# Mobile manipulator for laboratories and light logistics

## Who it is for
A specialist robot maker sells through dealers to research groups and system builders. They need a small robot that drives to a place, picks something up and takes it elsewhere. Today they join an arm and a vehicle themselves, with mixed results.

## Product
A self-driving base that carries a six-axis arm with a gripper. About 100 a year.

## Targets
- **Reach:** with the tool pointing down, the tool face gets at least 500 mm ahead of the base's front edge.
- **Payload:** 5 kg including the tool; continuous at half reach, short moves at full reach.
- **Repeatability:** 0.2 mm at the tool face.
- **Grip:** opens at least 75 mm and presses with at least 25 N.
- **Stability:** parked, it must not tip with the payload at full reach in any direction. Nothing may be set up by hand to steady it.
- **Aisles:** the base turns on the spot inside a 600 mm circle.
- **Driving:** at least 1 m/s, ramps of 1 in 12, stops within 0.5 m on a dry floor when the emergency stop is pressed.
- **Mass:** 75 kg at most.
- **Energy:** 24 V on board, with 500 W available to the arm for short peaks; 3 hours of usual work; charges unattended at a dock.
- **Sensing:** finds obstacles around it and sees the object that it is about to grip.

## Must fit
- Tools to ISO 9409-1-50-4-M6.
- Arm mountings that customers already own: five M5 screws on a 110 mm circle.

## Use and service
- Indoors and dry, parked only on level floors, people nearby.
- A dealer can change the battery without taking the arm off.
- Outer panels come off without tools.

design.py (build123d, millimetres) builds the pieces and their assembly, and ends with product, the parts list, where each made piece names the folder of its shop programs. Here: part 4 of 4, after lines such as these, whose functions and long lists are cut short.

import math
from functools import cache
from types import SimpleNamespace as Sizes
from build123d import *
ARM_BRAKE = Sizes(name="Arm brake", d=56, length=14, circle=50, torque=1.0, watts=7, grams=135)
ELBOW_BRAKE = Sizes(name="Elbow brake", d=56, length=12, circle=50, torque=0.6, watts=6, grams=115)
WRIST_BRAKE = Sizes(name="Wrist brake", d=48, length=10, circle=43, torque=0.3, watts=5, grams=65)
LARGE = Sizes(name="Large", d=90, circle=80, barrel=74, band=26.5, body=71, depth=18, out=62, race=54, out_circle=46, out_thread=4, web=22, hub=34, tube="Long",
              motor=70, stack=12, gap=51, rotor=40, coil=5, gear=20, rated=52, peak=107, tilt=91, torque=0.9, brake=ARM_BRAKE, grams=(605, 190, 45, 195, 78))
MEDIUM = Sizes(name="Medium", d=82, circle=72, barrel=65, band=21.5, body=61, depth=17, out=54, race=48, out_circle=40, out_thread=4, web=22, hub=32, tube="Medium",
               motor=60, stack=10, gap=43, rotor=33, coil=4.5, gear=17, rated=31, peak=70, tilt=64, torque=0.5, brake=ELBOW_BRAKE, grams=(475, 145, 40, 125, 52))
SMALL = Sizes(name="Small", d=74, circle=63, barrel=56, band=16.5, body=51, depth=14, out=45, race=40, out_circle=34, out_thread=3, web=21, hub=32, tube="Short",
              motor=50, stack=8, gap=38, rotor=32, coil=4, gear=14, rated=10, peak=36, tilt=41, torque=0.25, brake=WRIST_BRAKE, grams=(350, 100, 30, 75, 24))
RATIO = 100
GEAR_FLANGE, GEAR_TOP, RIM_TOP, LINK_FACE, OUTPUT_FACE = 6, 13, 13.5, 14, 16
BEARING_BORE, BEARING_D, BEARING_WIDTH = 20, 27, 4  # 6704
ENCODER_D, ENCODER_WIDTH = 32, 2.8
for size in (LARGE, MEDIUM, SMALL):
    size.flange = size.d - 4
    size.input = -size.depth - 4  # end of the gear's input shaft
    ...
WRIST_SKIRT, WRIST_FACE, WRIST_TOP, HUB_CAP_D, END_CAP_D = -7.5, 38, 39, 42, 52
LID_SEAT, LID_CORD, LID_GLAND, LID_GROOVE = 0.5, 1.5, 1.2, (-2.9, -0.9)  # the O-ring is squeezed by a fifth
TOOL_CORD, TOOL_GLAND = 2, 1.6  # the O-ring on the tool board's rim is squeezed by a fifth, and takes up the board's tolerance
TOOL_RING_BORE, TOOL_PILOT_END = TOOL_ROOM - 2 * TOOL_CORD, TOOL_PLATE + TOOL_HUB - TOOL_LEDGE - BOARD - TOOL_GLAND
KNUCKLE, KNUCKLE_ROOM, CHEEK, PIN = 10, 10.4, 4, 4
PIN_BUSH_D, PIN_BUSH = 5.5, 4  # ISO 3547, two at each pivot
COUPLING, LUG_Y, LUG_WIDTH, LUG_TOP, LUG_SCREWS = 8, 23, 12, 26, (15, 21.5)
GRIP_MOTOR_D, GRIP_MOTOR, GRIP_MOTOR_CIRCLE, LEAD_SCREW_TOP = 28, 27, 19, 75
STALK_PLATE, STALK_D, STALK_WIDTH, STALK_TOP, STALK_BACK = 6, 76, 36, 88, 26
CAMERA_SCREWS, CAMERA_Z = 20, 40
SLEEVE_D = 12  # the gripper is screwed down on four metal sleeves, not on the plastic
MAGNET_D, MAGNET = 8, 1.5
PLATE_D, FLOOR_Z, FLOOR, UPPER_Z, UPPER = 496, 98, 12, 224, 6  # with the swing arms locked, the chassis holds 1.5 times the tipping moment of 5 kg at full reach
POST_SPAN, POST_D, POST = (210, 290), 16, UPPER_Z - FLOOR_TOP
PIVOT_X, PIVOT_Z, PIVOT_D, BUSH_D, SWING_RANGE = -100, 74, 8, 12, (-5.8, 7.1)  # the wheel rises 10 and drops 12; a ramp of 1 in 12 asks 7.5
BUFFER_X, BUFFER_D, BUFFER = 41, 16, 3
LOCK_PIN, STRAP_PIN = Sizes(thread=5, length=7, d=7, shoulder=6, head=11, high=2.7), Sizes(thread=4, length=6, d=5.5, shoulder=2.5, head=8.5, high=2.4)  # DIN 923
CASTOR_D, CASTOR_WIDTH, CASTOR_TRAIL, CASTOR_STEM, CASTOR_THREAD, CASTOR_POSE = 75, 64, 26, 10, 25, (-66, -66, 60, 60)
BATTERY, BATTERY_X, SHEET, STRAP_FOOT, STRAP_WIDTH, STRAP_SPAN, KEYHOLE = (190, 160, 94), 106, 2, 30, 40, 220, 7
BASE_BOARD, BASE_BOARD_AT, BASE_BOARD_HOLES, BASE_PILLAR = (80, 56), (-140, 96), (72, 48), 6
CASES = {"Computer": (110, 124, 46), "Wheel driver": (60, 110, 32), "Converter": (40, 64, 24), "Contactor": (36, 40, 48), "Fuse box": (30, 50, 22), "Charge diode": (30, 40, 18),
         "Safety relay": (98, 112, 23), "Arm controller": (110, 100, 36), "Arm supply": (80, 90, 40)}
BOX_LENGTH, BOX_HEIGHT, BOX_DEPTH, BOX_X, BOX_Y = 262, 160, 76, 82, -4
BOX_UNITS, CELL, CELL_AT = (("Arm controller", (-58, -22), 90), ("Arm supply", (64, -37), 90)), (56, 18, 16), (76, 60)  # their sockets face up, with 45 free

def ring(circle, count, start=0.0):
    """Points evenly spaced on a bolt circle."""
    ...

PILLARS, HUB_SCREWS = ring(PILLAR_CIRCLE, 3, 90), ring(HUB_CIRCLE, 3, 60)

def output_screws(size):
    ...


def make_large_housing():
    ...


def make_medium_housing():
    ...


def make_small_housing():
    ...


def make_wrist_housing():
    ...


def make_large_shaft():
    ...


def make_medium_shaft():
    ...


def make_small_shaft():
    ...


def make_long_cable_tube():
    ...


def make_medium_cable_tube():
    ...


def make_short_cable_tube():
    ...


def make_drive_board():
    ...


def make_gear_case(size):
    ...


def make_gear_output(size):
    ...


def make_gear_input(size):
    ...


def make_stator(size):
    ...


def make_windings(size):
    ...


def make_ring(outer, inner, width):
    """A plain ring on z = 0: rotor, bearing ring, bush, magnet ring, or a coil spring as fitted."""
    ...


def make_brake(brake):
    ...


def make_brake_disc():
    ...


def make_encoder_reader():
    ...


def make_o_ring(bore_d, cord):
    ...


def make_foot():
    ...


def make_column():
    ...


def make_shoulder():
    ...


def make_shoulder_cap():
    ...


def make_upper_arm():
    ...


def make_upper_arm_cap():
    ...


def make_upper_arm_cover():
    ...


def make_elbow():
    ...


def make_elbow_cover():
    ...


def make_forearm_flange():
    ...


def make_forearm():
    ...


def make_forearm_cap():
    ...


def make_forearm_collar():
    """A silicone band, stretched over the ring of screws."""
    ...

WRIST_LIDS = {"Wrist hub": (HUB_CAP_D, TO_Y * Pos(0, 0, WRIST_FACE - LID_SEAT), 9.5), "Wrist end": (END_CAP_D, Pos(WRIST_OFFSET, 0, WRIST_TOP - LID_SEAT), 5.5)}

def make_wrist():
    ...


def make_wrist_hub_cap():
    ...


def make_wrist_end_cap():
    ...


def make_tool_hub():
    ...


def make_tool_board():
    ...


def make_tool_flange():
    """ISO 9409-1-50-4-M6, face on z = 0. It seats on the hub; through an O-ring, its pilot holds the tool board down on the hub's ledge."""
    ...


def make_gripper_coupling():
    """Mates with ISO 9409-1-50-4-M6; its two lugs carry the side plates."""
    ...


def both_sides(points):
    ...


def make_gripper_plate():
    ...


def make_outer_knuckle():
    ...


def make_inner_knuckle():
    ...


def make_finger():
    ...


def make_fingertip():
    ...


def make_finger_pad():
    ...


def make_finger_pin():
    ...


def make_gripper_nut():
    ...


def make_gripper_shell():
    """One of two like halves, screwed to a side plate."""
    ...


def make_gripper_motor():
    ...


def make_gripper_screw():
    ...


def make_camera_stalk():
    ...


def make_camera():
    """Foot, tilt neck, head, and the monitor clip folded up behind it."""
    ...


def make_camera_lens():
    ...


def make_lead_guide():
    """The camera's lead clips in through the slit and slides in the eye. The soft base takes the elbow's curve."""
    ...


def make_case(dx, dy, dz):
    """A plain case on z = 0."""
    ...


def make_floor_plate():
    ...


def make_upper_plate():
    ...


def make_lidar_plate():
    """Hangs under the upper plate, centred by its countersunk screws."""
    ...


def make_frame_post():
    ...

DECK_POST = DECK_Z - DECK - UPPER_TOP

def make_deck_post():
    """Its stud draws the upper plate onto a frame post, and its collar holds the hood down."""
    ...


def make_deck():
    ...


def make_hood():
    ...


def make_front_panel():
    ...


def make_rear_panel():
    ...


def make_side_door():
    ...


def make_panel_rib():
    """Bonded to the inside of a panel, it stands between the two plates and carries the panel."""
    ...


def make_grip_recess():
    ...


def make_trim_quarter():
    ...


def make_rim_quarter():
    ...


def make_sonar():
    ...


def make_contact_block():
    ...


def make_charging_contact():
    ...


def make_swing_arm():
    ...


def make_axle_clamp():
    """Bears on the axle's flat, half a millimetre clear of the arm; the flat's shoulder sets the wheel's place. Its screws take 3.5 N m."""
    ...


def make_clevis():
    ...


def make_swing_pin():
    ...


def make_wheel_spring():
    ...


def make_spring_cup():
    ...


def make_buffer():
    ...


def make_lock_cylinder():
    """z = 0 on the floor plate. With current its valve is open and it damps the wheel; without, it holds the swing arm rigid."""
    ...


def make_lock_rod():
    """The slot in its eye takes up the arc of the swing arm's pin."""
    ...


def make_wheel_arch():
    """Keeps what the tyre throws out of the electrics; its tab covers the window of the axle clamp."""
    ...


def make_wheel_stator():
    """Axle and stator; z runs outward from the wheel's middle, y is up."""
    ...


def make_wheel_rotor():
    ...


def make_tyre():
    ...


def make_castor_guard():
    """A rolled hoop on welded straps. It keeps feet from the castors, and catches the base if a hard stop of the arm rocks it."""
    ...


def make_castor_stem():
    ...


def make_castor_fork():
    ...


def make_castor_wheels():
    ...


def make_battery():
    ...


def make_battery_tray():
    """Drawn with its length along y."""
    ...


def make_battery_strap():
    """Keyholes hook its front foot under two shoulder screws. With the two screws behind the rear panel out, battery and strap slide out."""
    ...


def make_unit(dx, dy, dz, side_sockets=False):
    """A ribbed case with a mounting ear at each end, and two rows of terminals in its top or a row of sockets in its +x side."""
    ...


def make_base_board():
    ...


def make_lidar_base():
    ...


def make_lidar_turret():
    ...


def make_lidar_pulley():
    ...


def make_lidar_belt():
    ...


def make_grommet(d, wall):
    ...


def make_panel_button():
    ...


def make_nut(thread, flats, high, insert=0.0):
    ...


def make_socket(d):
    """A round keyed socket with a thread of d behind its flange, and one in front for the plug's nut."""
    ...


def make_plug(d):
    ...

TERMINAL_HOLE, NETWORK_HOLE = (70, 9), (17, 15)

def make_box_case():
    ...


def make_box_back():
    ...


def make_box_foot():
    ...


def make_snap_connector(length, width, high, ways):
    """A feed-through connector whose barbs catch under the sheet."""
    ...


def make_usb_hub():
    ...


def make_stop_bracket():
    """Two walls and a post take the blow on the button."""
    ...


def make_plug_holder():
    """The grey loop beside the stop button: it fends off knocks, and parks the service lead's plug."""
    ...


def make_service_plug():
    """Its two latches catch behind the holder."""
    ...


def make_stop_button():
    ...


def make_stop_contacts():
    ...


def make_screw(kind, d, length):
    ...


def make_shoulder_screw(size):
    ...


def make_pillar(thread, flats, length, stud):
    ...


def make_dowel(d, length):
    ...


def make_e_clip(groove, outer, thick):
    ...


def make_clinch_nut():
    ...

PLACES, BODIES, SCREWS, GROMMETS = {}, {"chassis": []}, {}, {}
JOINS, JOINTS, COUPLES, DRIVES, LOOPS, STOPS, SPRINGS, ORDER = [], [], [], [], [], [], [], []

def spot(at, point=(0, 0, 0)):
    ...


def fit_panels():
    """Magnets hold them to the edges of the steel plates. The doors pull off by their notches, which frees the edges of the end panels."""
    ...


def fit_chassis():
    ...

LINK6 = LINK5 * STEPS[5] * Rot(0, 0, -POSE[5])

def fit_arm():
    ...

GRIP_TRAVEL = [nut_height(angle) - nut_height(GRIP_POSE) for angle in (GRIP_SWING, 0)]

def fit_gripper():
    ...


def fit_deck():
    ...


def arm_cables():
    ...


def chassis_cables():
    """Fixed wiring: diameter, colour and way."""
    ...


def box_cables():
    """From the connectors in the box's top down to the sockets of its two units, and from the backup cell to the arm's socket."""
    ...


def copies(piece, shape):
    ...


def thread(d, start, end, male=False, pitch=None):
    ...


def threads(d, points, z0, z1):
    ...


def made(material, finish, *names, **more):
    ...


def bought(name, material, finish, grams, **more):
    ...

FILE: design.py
def cartridge_units(size):
    kind, (case, output, shaft, stator, rotor) = size.name, size.grams
    gear = (f"strain wave reducer, made-to-order slim hollow high-torque unit {size.gear} with seals, {RATIO} to 1, {size.rated} N m, peak {size.peak} N m, "
            f"crossed roller bearing for {size.tilt} N m of tilt")
    motor = f"frameless torque motor {size.motor} x {size.stack}, 24 V, {size.torque} N m"
    brake = f"slim spring-applied brake {size.brake.torque} N m, 24 V {size.brake.watts} W, bore {BEARING_BORE}"
    pillar_threads = [thread(2.5, (0, 0, 0), (0, 0, -5), True), *threads(2.5, [(0, 0)], size.pillar, size.pillar - 10)]
    return {size.brake.name: bought(brake, "steel", "blackened steel", size.brake.grams), f"{size.brake.name} disc": bought(brake, "steel", "grey steel", 12),
            f"Pillar M2.5x{size.pillar}": bought(f"hexagon standoff M2.5 x {size.pillar}, male and female", "brass", "nickel", 2, threads=pillar_threads),
            f"{kind} gear case": bought(gear, "alloy steel", "grey steel", case),
            f"{kind} gear output": bought(gear, "bearing steel", "bright steel", output, threads=threads(size.out_thread, output_screws(size), OUTPUT_FACE, OUTPUT_FACE - 8)),
            f"{kind} gear input": bought(gear, "alloy steel", "bright steel", shaft, threads=threads(2.5, HUB_SCREWS, size.input, -size.depth - 0.1)),
            f"{kind} stator": bought(motor, "laminated silicon steel", "steel", round(0.7 * stator)), f"{kind} windings": bought(motor, "copper, potted", "copper", round(0.3 * stator)),
            f"{kind} rotor": bought(motor, "steel ring with neodymium magnets", "nickel", rotor), f"{kind} O-ring": {"bought": f"ORING {size.body}x1"}}


def connector(d, rating):
    pitch = 1 if d > 8 else 0.75
    return {f"Socket M{d}": bought(f"round keyed panel socket M{d}, {rating}", "brass", "nickel", d, threads=[thread(d, (0, 0, 0), (0, 0, -6), True, pitch), thread(d, (0, 0, 2), (0, 0, 9), True, pitch)]),
            f"Plug M{d}": bought(f"round keyed cable plug M{d}, {rating}", "brass", "nickel", d * d / 8, threads=[thread(d, (0, 0, 2), (0, 0, 9), False, pitch)])}


STANDARDS = {"Cap": "ISO4762 M", "Button": "ISO7380 M", "Countersunk": "ISO10642 M", "Tapping": "TAPPING "}
HUB_MOTOR = "brushless hub motor 160 with encoder, tyre and spring-applied brake of 8 N m, 24 V 200 W, 6 N m"
LOCK = "hydraulic locking damper 16 x 40, holds 1.5 kN, with a solenoid valve that is shut without current and a blocking diode in its plug, 24 V 5 W"
BEARING = "sealed thin-section ball bearing 6704, 20 x 27 x 4, radial clearance C3"
CASTOR = "open twin-wheel instrument castor 75, stem M10 x 25, 75 kg"
LIDAR = "360 degree triangulation lidar with belt motor, 5 V 1.5 W"
ENCODER = "magnetic encoder ring and reader 32, absolute, with a turn counter that takes 10 uA from a backup cell"
SERVO = "brushless servo motor 28 with driver and M6 lead screw, 24 V 15 W"
CAMERA = "USB depth camera with clip, 5 V 2.5 W"

if __name__ == "__main__":
    fit_chassis()
    fit_arm()
    fit_gripper()
    fit_deck()
    fit_panels()
    assembly = Compound(children=[
        *copies("Floor plate", make_floor_plate()),  # Floor plate
        *copies("Upper plate", make_upper_plate()),  # Upper plate
        *copies("Deck", make_deck()),  # Deck
        *copies("Grommet 20x12", make_grommet(20, 12)),  # Grommet 20x12
        *copies("Frame post", make_frame_post()),  # Frame post
        *copies("Swing arm", make_swing_arm()),  # Swing arm
        *copies("Clevis", make_clevis()),  # Clevis
        *copies("Wheel spring", make_wheel_spring()),  # Wheel spring
        *copies("Wheel stator", make_wheel_stator()),  # Wheel stator
        *copies("Wheel rotor", make_wheel_rotor()),  # Wheel rotor
        *copies("Tyre", make_tyre()),  # Tyre
        *copies("Axle clamp", make_axle_clamp()),  # Axle clamp
        *copies("Spring cup", make_spring_cup()),  # Spring cup
        *copies("Swing bush", make_ring(BUSH_D, PIVOT_D, 10)),  # Swing bush
        *copies("Swing pin", make_swing_pin()),  # Swing pin
        *copies("E-clip 6", make_e_clip(6, 12, 0.7)),  # E-clip 6
        *copies("Castor stem", make_castor_stem()),  # Castor stem
        *copies("Castor fork", make_castor_fork()),  # Castor fork
        *copies("Castor wheels", make_castor_wheels()),  # Castor wheels
        *copies("Castor guard", make_castor_guard()),  # Castor guard
        *copies("Lock nut M10", make_nut(10, 16, 8.4, 3)),  # Lock nut M10
        *copies("Buffer", make_buffer()),  # Buffer
        *copies("Lock cylinder", make_lock_cylinder()),  # Lock cylinder
        *copies("Lock rod", make_lock_rod()),  # Lock rod
        *copies("Shoulder screw M5", make_shoulder_screw(LOCK_PIN)),  # Shoulder screw M5
        *copies("Shoulder screw M4", make_shoulder_screw(STRAP_PIN)),  # Shoulder screw M4
        *copies("Wheel arch", make_wheel_arch()),  # Wheel arch
        *copies("Computer", make_unit(*CASES["Computer"], side_sockets=True)),  # Computer

        *copies("Wheel driver", make_unit(*CASES["Wheel driver"])),  # Wheel driver
        *copies("Converter", make_unit(*CASES["Converter"])),  # Converter
        *copies("Contactor", make_unit(*CASES["Contactor"])),  # Contactor
        *copies("Fuse box", make_unit(*CASES["Fuse box"])),  # Fuse box
        *copies("Charge diode", make_unit(*CASES["Charge diode"])),  # Charge diode
        *copies("Safety relay", make_unit(*CASES["Safety relay"])),  # Safety relay
        *copies("Trim quarter", make_trim_quarter()),  # Trim quarter
        *copies("Grip recess", make_grip_recess()),  # Grip recess
        *copies("Grommet 30x6", make_grommet(30, 6)),  # Grommet 30x6
        *copies("Rim quarter", make_rim_quarter()),  # Rim quarter
        *copies("Hood", make_hood()),  # Hood
        *copies("Panel button", make_panel_button()),  # Panel button
        *copies("Panel nut", make_nut(16, 19, 3)),  # Panel nut
        *copies("Deck post", make_deck_post()),  # Deck post
        *copies("Grommet 30x8", make_grommet(30, 8)),  # Grommet 30x8
        *copies("Grommet 12x8", make_grommet(12, 8)),  # Grommet 12x8
        *copies("Column", make_column()),  # Column
        *copies("Foot", make_foot()),  # Foot
        *copies("Socket M16", make_socket(16)),  # Socket M16
        *copies("Plug M16", make_plug(16)),  # Plug M16
        *copies("Large housing", make_large_housing()),  # Large housing
        *copies("Large gear case", make_gear_case(LARGE)),  # Large gear case
        *copies("Large gear output", make_gear_output(LARGE)),  # Large gear output
        *copies("Large gear input", make_gear_input(LARGE)),  # Large gear input
        *copies("Large shaft", make_large_shaft()),  # Large shaft
        *copies("Large rotor", make_ring(LARGE.gap - 1.2, LARGE.rotor, LARGE.stack + 4)),  # Large rotor
        *copies("Large stator", make_stator(LARGE)),  # Large stator
        *copies("Large windings", make_windings(LARGE)),  # Large windings
        *copies("Drive board", make_drive_board()),  # Drive board
        *copies("Bearing outer ring", make_ring(BEARING_D, BEARING_BORE + 3.1, BEARING_WIDTH)),  # Bearing outer ring
        *copies("Bearing inner ring", make_ring(BEARING_BORE + 3, BEARING_BORE, BEARING_WIDTH)),  # Bearing inner ring
        *copies("Large O-ring", make_o_ring(LARGE.body, 1)),  # Large O-ring
        *copies("Dowel 3x8", make_dowel(3, 8)),  # Dowel 3x8
        *copies("Arm brake", make_brake(ARM_BRAKE)),  # Arm brake
        *copies("Arm brake disc", make_brake_disc()),  # Arm brake disc
        *copies("Encoder ring", make_ring(ENCODER_D, BEARING_BORE + 0.03, ENCODER_WIDTH)),  # Encoder ring
        *copies("Pillar M2.5x20", make_pillar(2.5, 4.5, LARGE.pillar, 5)),  # Pillar M2.5x20
        *copies("Encoder reader", make_encoder_reader()),  # Encoder reader
        *copies("Long cable tube", make_long_cable_tube()),  # Long cable tube
        *copies("Shoulder", make_shoulder()),  # Shoulder
        *copies("Shoulder cap", make_shoulder_cap()),  # Shoulder cap
        *copies("Upper arm", make_upper_arm()),  # Upper arm
        *copies("Upper arm cover", make_upper_arm_cover()),  # Upper arm cover
        *copies("Medium housing", make_medium_housing()),  # Medium housing
        *copies("Medium gear case", make_gear_case(MEDIUM)),  # Medium gear case
        *copies("Medium gear output", make_gear_output(MEDIUM)),  # Medium gear output
        *copies("Medium gear input", make_gear_input(MEDIUM)),  # Medium gear input
        *copies("Medium shaft", make_medium_shaft()),  # Medium shaft
        *copies("Medium rotor", make_ring(MEDIUM.gap - 1.2, MEDIUM.rotor, MEDIUM.stack + 4)),  # Medium rotor
        *copies("Medium stator", make_stator(MEDIUM)),  # Medium stator
        *copies("Medium windings", make_windings(MEDIUM)),  # Medium windings
        *copies("Medium O-ring", make_o_ring(MEDIUM.body, 1)),  # Medium O-ring
        *copies("Elbow brake", make_brake(ELBOW_BRAKE)),  # Elbow brake
        *copies("Elbow brake disc", make_brake_disc()),  # Elbow brake disc
        *copies("Pillar M2.5x18", make_pillar(2.5, 4.5, MEDIUM.pillar, 5)),  # Pillar M2.5x18
        *copies("Medium cable tube", make_medium_cable_tube()),  # Medium cable tube
        *copies("Upper arm cap", make_upper_arm_cap()),  # Upper arm cap
        *copies("Elbow", make_elbow()),  # Elbow
        *copies("Elbow cover", make_elbow_cover()),  # Elbow cover
        *copies("Forearm flange", make_forearm_flange()),  # Forearm flange
        *copies("Forearm", make_forearm()),  # Forearm
        *copies("Forearm collar", make_forearm_collar()),  # Forearm collar
        *copies("Wrist housing", make_wrist_housing()),  # Wrist housing
        *copies("Small gear case", make_gear_case(SMALL)),  # Small gear case
        *copies("Small gear output", make_gear_output(SMALL)),  # Small gear output
        *copies("Small gear input", make_gear_input(SMALL)),  # Small gear input
        *copies("Small shaft", make_small_shaft()),  # Small shaft
        *copies("Small rotor", make_ring(SMALL.gap - 1.2, SMALL.rotor, SMALL.stack + 4)),  # Small rotor
        *copies("Small stator", make_stator(SMALL)),  # Small stator
        *copies("Small windings", make_windings(SMALL)),  # Small windings
        *copies("Small O-ring", make_o_ring(SMALL.body, 1)),  # Small O-ring
        *copies("Wrist brake", make_brake(WRIST_BRAKE)),  # Wrist brake
        *copies("Wrist brake disc", make_brake_disc()),  # Wrist brake disc
        *copies("Pillar M2.5x16", make_pillar(2.5, 4.5, SMALL.pillar, 5)),  # Pillar M2.5x16
        *copies("Short cable tube", make_short_cable_tube()),  # Short cable tube
        *copies("Forearm cap", make_forearm_cap()),  # Forearm cap
        *copies("Wrist", make_wrist()),  # Wrist
        *copies("Small housing", make_small_housing()),  # Small housing
        *copies("Dowel 3x16", make_dowel(3, 16)),  # Dowel 3x16
        *copies("Wrist hub cap", make_wrist_hub_cap()),  # Wrist hub cap
        *copies("Wrist hub O-ring", make_o_ring(HUB_CAP_D - 2 * LID_CORD, LID_CORD)),  # Wrist hub O-ring
        *copies("Wrist end cap", make_wrist_end_cap()),  # Wrist end cap
        *copies("Wrist end O-ring", make_o_ring(END_CAP_D - 2 * LID_CORD, LID_CORD)),  # Wrist end O-ring
        *copies("Tool hub", make_tool_hub()),  # Tool hub
        *copies("Tool flange", make_tool_flange()),  # Tool flange
        *copies("Socket M8", make_socket(8)),  # Socket M8
        *copies("Tool board", make_tool_board()),  # Tool board
        *copies("Tool board O-ring", make_o_ring(TOOL_RING_BORE, TOOL_CORD)),  # Tool board O-ring
        *copies("Dowel 6x20", make_dowel(6, 20)),  # Dowel 6x20
        *copies("Plug M8", make_plug(8)),  # Plug M8
        *copies("Camera stalk", make_camera_stalk()),  # Camera stalk
        *copies("Camera", make_camera()),  # Camera
        *copies("Camera lens", make_camera_lens()),  # Camera lens
        *copies("Stalk sleeve", make_ring(SLEEVE_D, 6.4, STALK_PLATE)),  # Stalk sleeve
        *copies("Camera repeater", make_case(36, 28, 20)),  # Camera repeater
        *copies("Lead guide", make_lead_guide()),  # Lead guide
        *copies("Gripper coupling", make_gripper_coupling()),  # Gripper coupling
        *copies("Gripper motor", make_gripper_motor()),  # Gripper motor
        *copies("Gripper screw", make_gripper_screw()),  # Gripper screw
        *copies("Gripper nut", make_gripper_nut()),  # Gripper nut
        *copies("Finger", make_finger()),  # Finger
        *copies("Fingertip", make_fingertip()),  # Fingertip
        *copies("Gripper plate", make_gripper_plate()),  # Gripper plate
        *copies("Outer knuckle", make_outer_knuckle()),  # Outer knuckle
        *copies("Knuckle bush", make_ring(PIN_BUSH_D, PIN, PIN_BUSH)),  # Knuckle bush
        *copies("Inner knuckle", make_inner_knuckle()),  # Inner knuckle
        *copies("Finger pad", make_finger_pad()),  # Finger pad
        *copies("Finger pin", make_finger_pin()),  # Finger pin
        *copies("E-clip 3.2", make_e_clip(3.2, 7, 0.6)),  # E-clip 3.2
        *copies("Gripper shell", make_gripper_shell()),  # Gripper shell
        *copies("Box back", make_box_back()),  # Box back
        *copies("Box case", make_box_case()),  # Box case
        *copies("Arm controller", make_unit(*CASES["Arm controller"], side_sockets=True)),  # Arm controller
        *copies("Lock nut M4", make_nut(4, 7, 3.2, 1.8)),  # Lock nut M4
        *copies("Arm supply", make_unit(*CASES["Arm supply"], side_sockets=True)),  # Arm supply
        *copies("Backup cell", make_case(*CELL)),  # Backup cell
        *copies("Terminal block", make_snap_connector(*TERMINAL_HOLE, 14, 14)),  # Terminal block
        *copies("Network socket", make_snap_connector(*NETWORK_HOLE, 12, 1)),  # Network socket
        *copies("Pillar M4x72", make_pillar(4, 7, BOX_DEPTH - 2 * SHEET, 0)),  # Pillar M4x72
        *copies("Clinch nut M4", make_clinch_nut()),  # Clinch nut M4
        *copies("Box foot", make_box_foot()),  # Box foot
        *copies("USB hub", make_usb_hub()),  # USB hub
        *copies("Stop button", make_stop_button()),  # Stop button
        *copies("Plug holder", make_plug_holder()),  # Plug holder
        *copies("Stop bracket", make_stop_bracket()),  # Stop bracket
        *copies("Stop contacts", make_stop_contacts()),  # Stop contacts
        *copies("Service plug", make_service_plug()),  # Service plug
        *copies("Battery strap", make_battery_strap()),  # Battery strap
        *copies("Battery tray", make_battery_tray()),  # Battery tray
        *copies("Battery", make_battery()),  # Battery
        *copies("Pillar M3x6", make_pillar(3, 5.5, BASE_PILLAR, 4)),  # Pillar M3x6
        *copies("Base board", make_base_board()),  # Base board
        *copies("Lidar base", make_lidar_base()),  # Lidar base
        *copies("Lidar turret", make_lidar_turret()),  # Lidar turret
        *copies("Lidar pulley", make_lidar_pulley()),  # Lidar pulley
        *copies("Lidar belt", make_lidar_belt()),  # Lidar belt
        *copies("Lidar plate", make_lidar_plate()),  # Lidar plate
        *copies("Side door", make_side_door()),  # Side door
        *copies("Panel rib", make_panel_rib()),  # Panel rib
        *copies("Magnet", make_dowel(MAGNET_D, MAGNET)),  # Magnet
        *copies("Front panel", make_front_panel()),  # Front panel
        *copies("Sonar", make_sonar()),  # Sonar
        *copies("Rear panel", make_rear_panel()),  # Rear panel
        *copies("Contact block", make_contact_block()),  # Contact block
        *copies("Charging contact", make_charging_contact()),  # Charging contact
        *copies("Cap screw M6x20", make_screw("Cap", 6, 20)),  # Cap screw M6x20
        *copies("Cap screw M6x25", make_screw("Cap", 6, 25)),  # Cap screw M6x25
        *copies("Button screw M4x8", make_screw("Button", 4, 8)),  # Button screw M4x8
        *copies("Tapping screw 2.9x19", make_screw("Tapping", 2.9, 19)),  # Tapping screw 2.9x19
        *copies("Tapping screw 2.9x13", make_screw("Tapping", 2.9, 13)),  # Tapping screw 2.9x13
        *copies("Countersunk screw M6x16", make_screw("Countersunk", 6, 16)),  # Countersunk screw M6x16
        *copies("Countersunk screw M5x16", make_screw("Countersunk", 5, 16)),  # Countersunk screw M5x16
        *copies("Cap screw M2.5x18", make_screw("Cap", 2.5, 18)),  # Cap screw M2.5x18
        *copies("Cap screw M3x10", make_screw("Cap", 3, 10)),  # Cap screw M3x10
        *copies("Cap screw M2.5x8", make_screw("Cap", 2.5, 8)),  # Cap screw M2.5x8
        *copies("Cap screw M2.5x6", make_screw("Cap", 2.5, 6)),  # Cap screw M2.5x6
        *copies("Cap screw M3x40", make_screw("Cap", 3, 40)),  # Cap screw M3x40
        *copies("Cap screw M4x12", make_screw("Cap", 4, 12)),  # Cap screw M4x12
        *copies("Cap screw M3x8", make_screw("Cap", 3, 8)),  # Cap screw M3x8
        *copies("Cap screw M3x35", make_screw("Cap", 3, 35)),  # Cap screw M3x35
        *copies("Countersunk screw M4x12", make_screw("Countersunk", 4, 12)),  # Countersunk screw M4x12
        *copies("Cap screw M2.5x16", make_screw("Cap", 2.5, 16)),  # Cap screw M2.5x16
        *copies("Cap screw M3x18", make_screw("Cap", 3, 18)),  # Cap screw M3x18
        *copies("Cap screw M3x12", make_screw("Cap", 3, 12)),  # Cap screw M3x12
        *copies("Cap screw M3x30", make_screw("Cap", 3, 30)),  # Cap screw M3x30
        *copies("Button screw M3x8", make_screw("Button", 3, 8)),  # Button screw M3x8
        *copies("Countersunk screw M3x10", make_screw("Countersunk", 3, 10)),  # Countersunk screw M3x10
        *copies("Cap screw M6x22", make_screw("Cap", 6, 22)),  # Cap screw M6x22
        *copies("Button screw M4x12", make_screw("Button", 4, 12)),  # Button screw M4x12
        *copies("Button screw M4x10", make_screw("Button", 4, 10)),  # Button screw M4x10
        *copies("Cap screw M5x16", make_screw("Cap", 5, 16)),  # Cap screw M5x16
        *copies("Cap screw M2.5x20", make_screw("Cap", 2.5, 20)),  # Cap screw M2.5x20
        *copies("Button screw M3x6", make_screw("Button", 3, 6)),  # Button screw M3x6
    ])

    product = {
        "name": "Mobile manipulator: six-axis arm on a round chassis",
        "yearly": 100,
        "pieces": {
            **made("aluminium A356", "white paint", "Column", "Shoulder", "Upper arm", "Elbow", "Forearm", "Wrist"),
            **made("ABS", "white plastic", "Shoulder cap", "Upper arm cap", "Forearm cap", "Upper arm cover", "Elbow cover", "Gripper shell", "Stop bracket"),
            **made("ABS", "#efede6 plastic", "Front panel", "Rear panel", "Side door"),
            **made("ABS", "black plastic", "Hood", "Grip recess", "Panel rib", "Contact block", "Wheel arch"),
            **made("ABS", "#a8202f plastic", "Trim quarter"),
            **made("ABS", "#8c949c plastic", "Rim quarter"),
            **made("PETG", "#6b6d6e plastic", "Plug holder"),
            **made("PETG", "#cfcdbf plastic", "Camera stalk"),
            **made("acetal (POM)", "white plastic", "Wrist hub cap", "Wrist end cap", "Long cable tube", "Medium cable tube", "Short cable tube"),
            **made("silicone", "white plastic", "Forearm collar"),
            **made("rubber NBR", "black rubber", "Finger pad"),
            **made("aluminium 6061-T6", "aluminium", "Large housing", "Medium housing", "Small housing", "Wrist housing", "Foot", "Forearm flange", "Tool hub", "Tool flange", "Swing arm", "Clevis", "Spring cup"),
            **made("aluminium 6061-T6", "black paint", "Deck"),
            **made("mild steel S235", "black paint", "Castor guard"),
            **made("aluminium 6061-T6", "black anodised", "Gripper coupling", "Gripper plate", "Outer knuckle", "Inner knuckle", "Finger", "Fingertip"),
            **made("aluminium 5052-H32", "aluminium", "Box case", "Box back", "Box foot", "Battery tray", "Battery strap"),
            **made("alloy steel 42CrMo4", "bright steel", "Large shaft", "Medium shaft", "Small shaft"),
            **made("stainless steel 303", "stainless steel", "Finger pin", "Swing pin"),
            **made("mild steel S235", "zinc steel", "Floor plate", "Upper plate", "Lidar plate", "Axle clamp"),
            **made("free-cutting steel 11SMnPb30", "zinc steel", "Frame post", threads=[thread(6, (0, 0, 0), (0, 0, 13)), thread(6, (0, 0, POST), (0, 0, POST - 13))]),
            **made("free-cutting steel 11SMnPb30", "blackened steel", "Deck post", threads=[thread(6, (0, 0, -2), (0, 0, -14), True), thread(6, (0, 0, DECK_POST), (0, 0, DECK_POST - 13))]),
            **made("brass C360", "brass", "Gripper nut"),
            **made("brass C360", "nickel", "Charging contact"),
            **made("spring steel", "steel", "Wheel spring"),
            **made("FR4", "green", "Drive board", "Tool board", "Base board"),
            **cartridge_units(LARGE), **cartridge_units(MEDIUM), **cartridge_units(SMALL),
            **connector(16, "2 x 25 A and 4 signals"), **connector(8, "12 pins, 2 A"),
            **{name: {"bought": f"{STANDARDS[kind]}{d}x{length}"} for name, (kind, d, length) in SCREWS.items()},
            **{f"{name} O-ring": {"bought": f"ORING {d - 2 * LID_CORD:g}x{LID_CORD}"} for name, (d, _, _) in WRIST_LIDS.items()},
            "Tool board O-ring": {"bought": f"ORING {TOOL_RING_BORE}x{TOOL_CORD}"},
            "Bearing outer ring": bought(BEARING, "bearing steel", "bright steel", 3.3),
            "Bearing inner ring": bought(BEARING, "bearing steel", "bright steel", 2.6),
            "Buffer": {"bought": f"FOOT {BUFFER_D}x{BUFFER}"},
            "Magnet": {"bought": f"MAGNET {MAGNET_D}x{MAGNET}"},
            **{f"Shoulder screw M{s.thread}": bought(f"shoulder screw DIN 923 M{s.thread} x {s.shoulder}", "steel", "zinc steel", grams, threads=[thread(s.thread, (0, 0, 0), (0, 0, -s.length), True)])
               for s, grams in ((LOCK_PIN, 4.6), (STRAP_PIN, 1.9))},
            "Dowel 3x8": {"bought": "ISO2338 3x8"},
            "Dowel 3x16": {"bought": "ISO2338 3x16"},
            "Dowel 6x20": {"bought": "ISO2338 6x20"},
            "E-clip 3.2": {"bought": "DIN6799 3.2"},
            "E-clip 6": {"bought": "DIN6799 6"},
            "Lock nut M4": {"bought": "ISO10511 M4"},
            "Lock nut M10": {"bought": "ISO7040 M10"},
            "Clinch nut M4": {"bought": "CLINCH M4"},
            "Panel nut": bought("panel nut M16 x 1", "brass", "nickel", 3, threads=threads(16, [(0, 0)], 0, 3)),
            "Pillar M3x6": bought("hexagon standoff M3 x 6, male and female", "brass", "nickel", 1, threads=[thread(3, (0, 0, 0), (0, 0, -4), True), *threads(3, [(0, 0)], BASE_PILLAR, 1)]),
            "Pillar M4x72": bought("hexagon standoff M4 x 72", "brass", "nickel", 24, threads=threads(4, [(0, 0)], 0, 10) + threads(4, [(0, 0)], 72, 62)),
            "Swing bush": bought("sintered bronze bush 8 x 12 x 10", "sintered bronze", "bronze", 4.2),
            "Knuckle bush": bought("wrapped composite bush 4 x 5.5 x 4", "mild steel strip with sintered bronze and PTFE lining", "tin-plated steel", 0.34),
            "Stalk sleeve": bought("steel spacer 6.4 x 12 x 6", "steel", "zinc steel", 3.8),
            "Encoder ring": bought(ENCODER, "stainless steel", "grey steel", 10),
            "Encoder reader": bought(ENCODER, "epoxy", "black plastic", 0.15),
            "Gripper motor": bought(SERVO, "steel", "blackened steel", 110, threads=threads(3, ring(GRIP_MOTOR_CIRCLE, 2), 0, 6)),
            "Gripper screw": bought(SERVO, "stainless steel", "bright steel", 13, threads=[thread(6, (0, 0, GRIP_MOTOR + 1), (0, 0, LEAD_SCREW_TOP - COUPLING), True)]),
            "Camera": bought(CAMERA, "ABS", "black plastic", 160, threads=[thread(3, (STALK_TOP, y, z), (STALK_TOP + 6, y, z)) for y, z in both_sides([(CAMERA_SCREWS / 2, CAMERA_Z)])]),
            "Camera lens": bought(CAMERA, "glass", "#30384a plastic", 1),
            "Camera repeater": bought("USB repeater, 5 V 0.5 W", "ABS", "black plastic", 20),
            "Lead guide": bought("self-adhesive cable guide with soft base 16 x 16 and slit eye 8", "PA6", "grey plastic", 1),
            "Wheel stator": bought(HUB_MOTOR, "steel", "steel", 1750),
            "Wheel rotor": bought(HUB_MOTOR, "aluminium", "black paint", 1000),
            "Tyre": bought(HUB_MOTOR, "rubber", "black rubber", 380),
            "Lock cylinder": bought(LOCK, "steel", "blackened steel", 230),
            "Lock rod": bought(LOCK, "steel", "chrome", 35),
            "Castor stem": bought(CASTOR, "steel", "zinc steel", 60, threads=[thread(CASTOR_STEM, (0, 0, FLOOR_Z), (0, 0, FLOOR_Z + CASTOR_THREAD), True, 1.5)]),
            "Castor fork": bought(CASTOR, "PA6-GF30", "black plastic", 80),
            "Castor wheels": bought(CASTOR, "PA6", "#383836 plastic", 220),
            "Battery": bought("lithium-ion battery 24 V 40 Ah with protection board, thermistor, switch input and fused charge port", "steel case", "#2b4a8a plastic", 6200),
            "Computer": bought("fanless industrial computer, 12 V 25 W", "aluminium", "dark grey paint", 900),
            "Wheel driver": bought("two-channel hub motor servo driver, 24 V, 2 x 15 A, 30 A peak, with 24 V quick-stop input and two low-side brake outputs of 1 A", "aluminium", "black paint", 400),
            "Converter": bought("DC converter 24 V to 12 V and 5 V, 60 W", "aluminium", "aluminium", 120),
            "Contactor": bought("two-pole DC contactor 24 V 40 A with mirror contact", "PBT", "black plastic", 180),
            "Fuse box": bought("blade fuse box with minus bar and 40 A, 25 A, 5 A and 3 A fuses", "PA6", "black plastic", 70),
            "Charge diode": bought("ideal diode module 30 V 20 A", "aluminium", "aluminium", 40),
            "Safety relay": bought("two-channel safety relay with monitored reset, 2 instant and 2 delayed contacts, 24 V 3 W", "PA6", "yellow plastic", 230),
            "Backup cell": bought("primary encoder backup cell 3.6 V 2.6 Ah in a clip holder with lead and diode", "ABS", "black plastic", 24),
            "Sonar": bought("ultrasonic sensor pair in a case, 5 V 0.1 W", "ABS", "black plastic", 18),
            "Lidar base": bought(LIDAR, "ABS", "black plastic", 110),
            "Lidar turret": bought(LIDAR, "ABS", "#2a2622 plastic", 55),
            "Lidar pulley": bought(LIDAR, "acetal", "grey plastic", 2),
            "Lidar belt": bought(LIDAR, "rubber", "black rubber", 0.6),
            **{name: bought(f"rubber grommet for a {d} mm hole, {wall} mm plate", "rubber", "black rubber", d / 6) for name, (d, wall) in GROMMETS.items()},
            "Panel button": bought("two-pole push button 16 with 5 V lamp, 24 V 3 A", "stainless steel", "stainless steel", 20, threads=[thread(16, (0, 0, 0), (0, 0, -12), True)]),
            "Arm controller": bought("embedded controller with RS-485 and 32 I/O, 24 V 15 W", "aluminium", "dark grey paint", 650),
            "Arm supply": bought("DC converter 24 V 28 A with braking clamp and an electronic fuse, set to 15 A and 21 A for 5 s", "aluminium", "aluminium", 950),
            "Terminal block": bought("feed-through terminal block, 14 ways", "PA6", "#3fa845 plastic", 25),
            "Network socket": bought("RJ45 feed-through socket", "PBT", "black plastic", 8),
            "USB hub": bought("USB hub, 4 ports, 5 V 0.5 W", "ABS", "black plastic", 40),
            "Service plug": bought("service lead plug", "PC", "white plastic", 5),
            "Stop button": bought("emergency stop head 16, mushroom 30, twist release", "PA6", "red plastic", 18, threads=[thread(16, (0, 0, 0), (0, 0, -10), True)]),
            "Stop contacts": bought("emergency stop contact block, 3 NC, 24 V 3 A", "PA6", "#d8431f plastic", 10),
        },
        "bodies": BODIES,
        "joins": JOINS,
        "joints": JOINTS,
        "stops": STOPS,
        "loops": LOOPS,
        "couples": COUPLES,
        "springs": SPRINGS,
        "drives": DRIVES,
        "tools": [{"on": "Tool flange-1", "at": spot(LINK6), "payload_kg": 5}],
        "rolls": {"along": [-1, 0, 0], "wheels": [["left wheel", "Tyre-1"], ["right wheel", "Tyre-2"]]},
        # Rails. The power button switches the battery's protection board; every return ends on the fuse box's minus bar. Plugs on the sockets are not drawn
        #   24 V drives: through both contactors in series, one pole for the wheel driver (40 A fuse, 2 x 15 A) and one for the box's converter (25 A fuse).
        #   24 V control, 3 A fuse, not switched by the contactors: safety relay, contactor coils, the swing arms' locks, and the arm controller by a third core of the box's lead.
        #   12 V 4 A and 5 V 2 A: 5 A fuse, converter, then computer and base board. Charging: the diode keeps the battery's voltage off the contacts.
        #   24 V arm: 8 A in usual work; the converter's electronic fuse passes 15 A for good and 21 A for 5 s. 3.6 V from the cell in the box keeps the encoders' turn counts.
        # Arm: box, round plug at the foot, then from drive board to drive board through the cable tubes: two 1.5 mm2 FEP cores on XT30 plugs (15 A, 30 A peak),
        #   and three of 0.13 mm2 (RS-485, backup) on GH plugs. The cores lie loose, without a jacket, so that they wind round each other as a joint turns.
        #   J1 and J4 are plugged in before they go into their links; their spare length lies in a loop in the column and under the elbow's cover.
        #   Each drive board feeds its motor (MR30) and its brake, and carries the encoder's reader. J6's feeds the tool board through a 2 A fuse and 0.34 mm2 cores.
        #   The tool socket has a 1.5 A resettable fuse and a bus of its own, and feeds the gripper's servo motor.
        # Wheels: one lead each (phases, encoder, brake) from the wheel driver, which the base board commands. Its brake outputs open the brakes and the swing arms' locks,
        #   only for driving, and only with the tool within 300 of J1; the arm reaches further only while both are shut. Sonars: base board. Lidar, box and USB hub: computer.
        # Camera: its lead of 1.5 m hangs outside the arm, slides through the guide on the elbow, and ends at the USB hub; the arm draws on the loop beside the box.
        #   With it on, the controller keeps J1, J4 and J6 within half a turn each way.
        # Stop button: two contacts go to the safety relay, the third by the red pair to the arm controller. Arm and wheels brake under power at once (the chassis in 0.5 s, 0.3 m);
        #   the instant contact that feeds the quick stop feeds the locks too, so they shut at once, and braking cannot lift the tyres on their trailing arms.
        #   A lock shares its low-side output with a wheel brake; the diode in its plug keeps the brake's supply off the quick-stop line.
        #   After 1 s the relay drops both contactors, and all brakes shut. Only the start button resets it, and only if both mirror contacts have closed.
        "cables": arm_cables() + chassis_cables() + box_cables(),
        # Every screw, stud and pillar in a metal thread takes medium threadlocker; the joints' cap screws are class 12.9.
        "order": ORDER,
        "show": [{"move": {f"castor {k}": -turn for k, turn in enumerate(CASTOR_POSE, 1)} | {"roll": 50, "lidar": 360}, "seconds": 0.5},
                 {"move": {"roll": 250, "lidar": 1080, "grip": GRIP_TRAVEL[1]}, "seconds": 1},
                 {"move": {"J1": 35, "J2": 70, "J3": -5, "J5": 32, "J6": 60}, "seconds": 1.4},
                 {"move": {"grip": 7}, "seconds": 0.6},
                 {"move": {"J1": -50, "J2": 25, "J3": -55, "J4": 60, "J5": 50, "J6": -45}, "seconds": 1.5},
                 {"move": {"J1": 0, "J2": 0, "J3": 0, "J4": 0, "J5": 0, "J6": 0, "grip": 0}, "seconds": 1.3}],
        "spec": {"grams": 68000, "volts": 24, "watts": 500, "mates": [["Tool flange-1", "PCD 50"], ["Foot-1", "PCD 110"]]},
    }
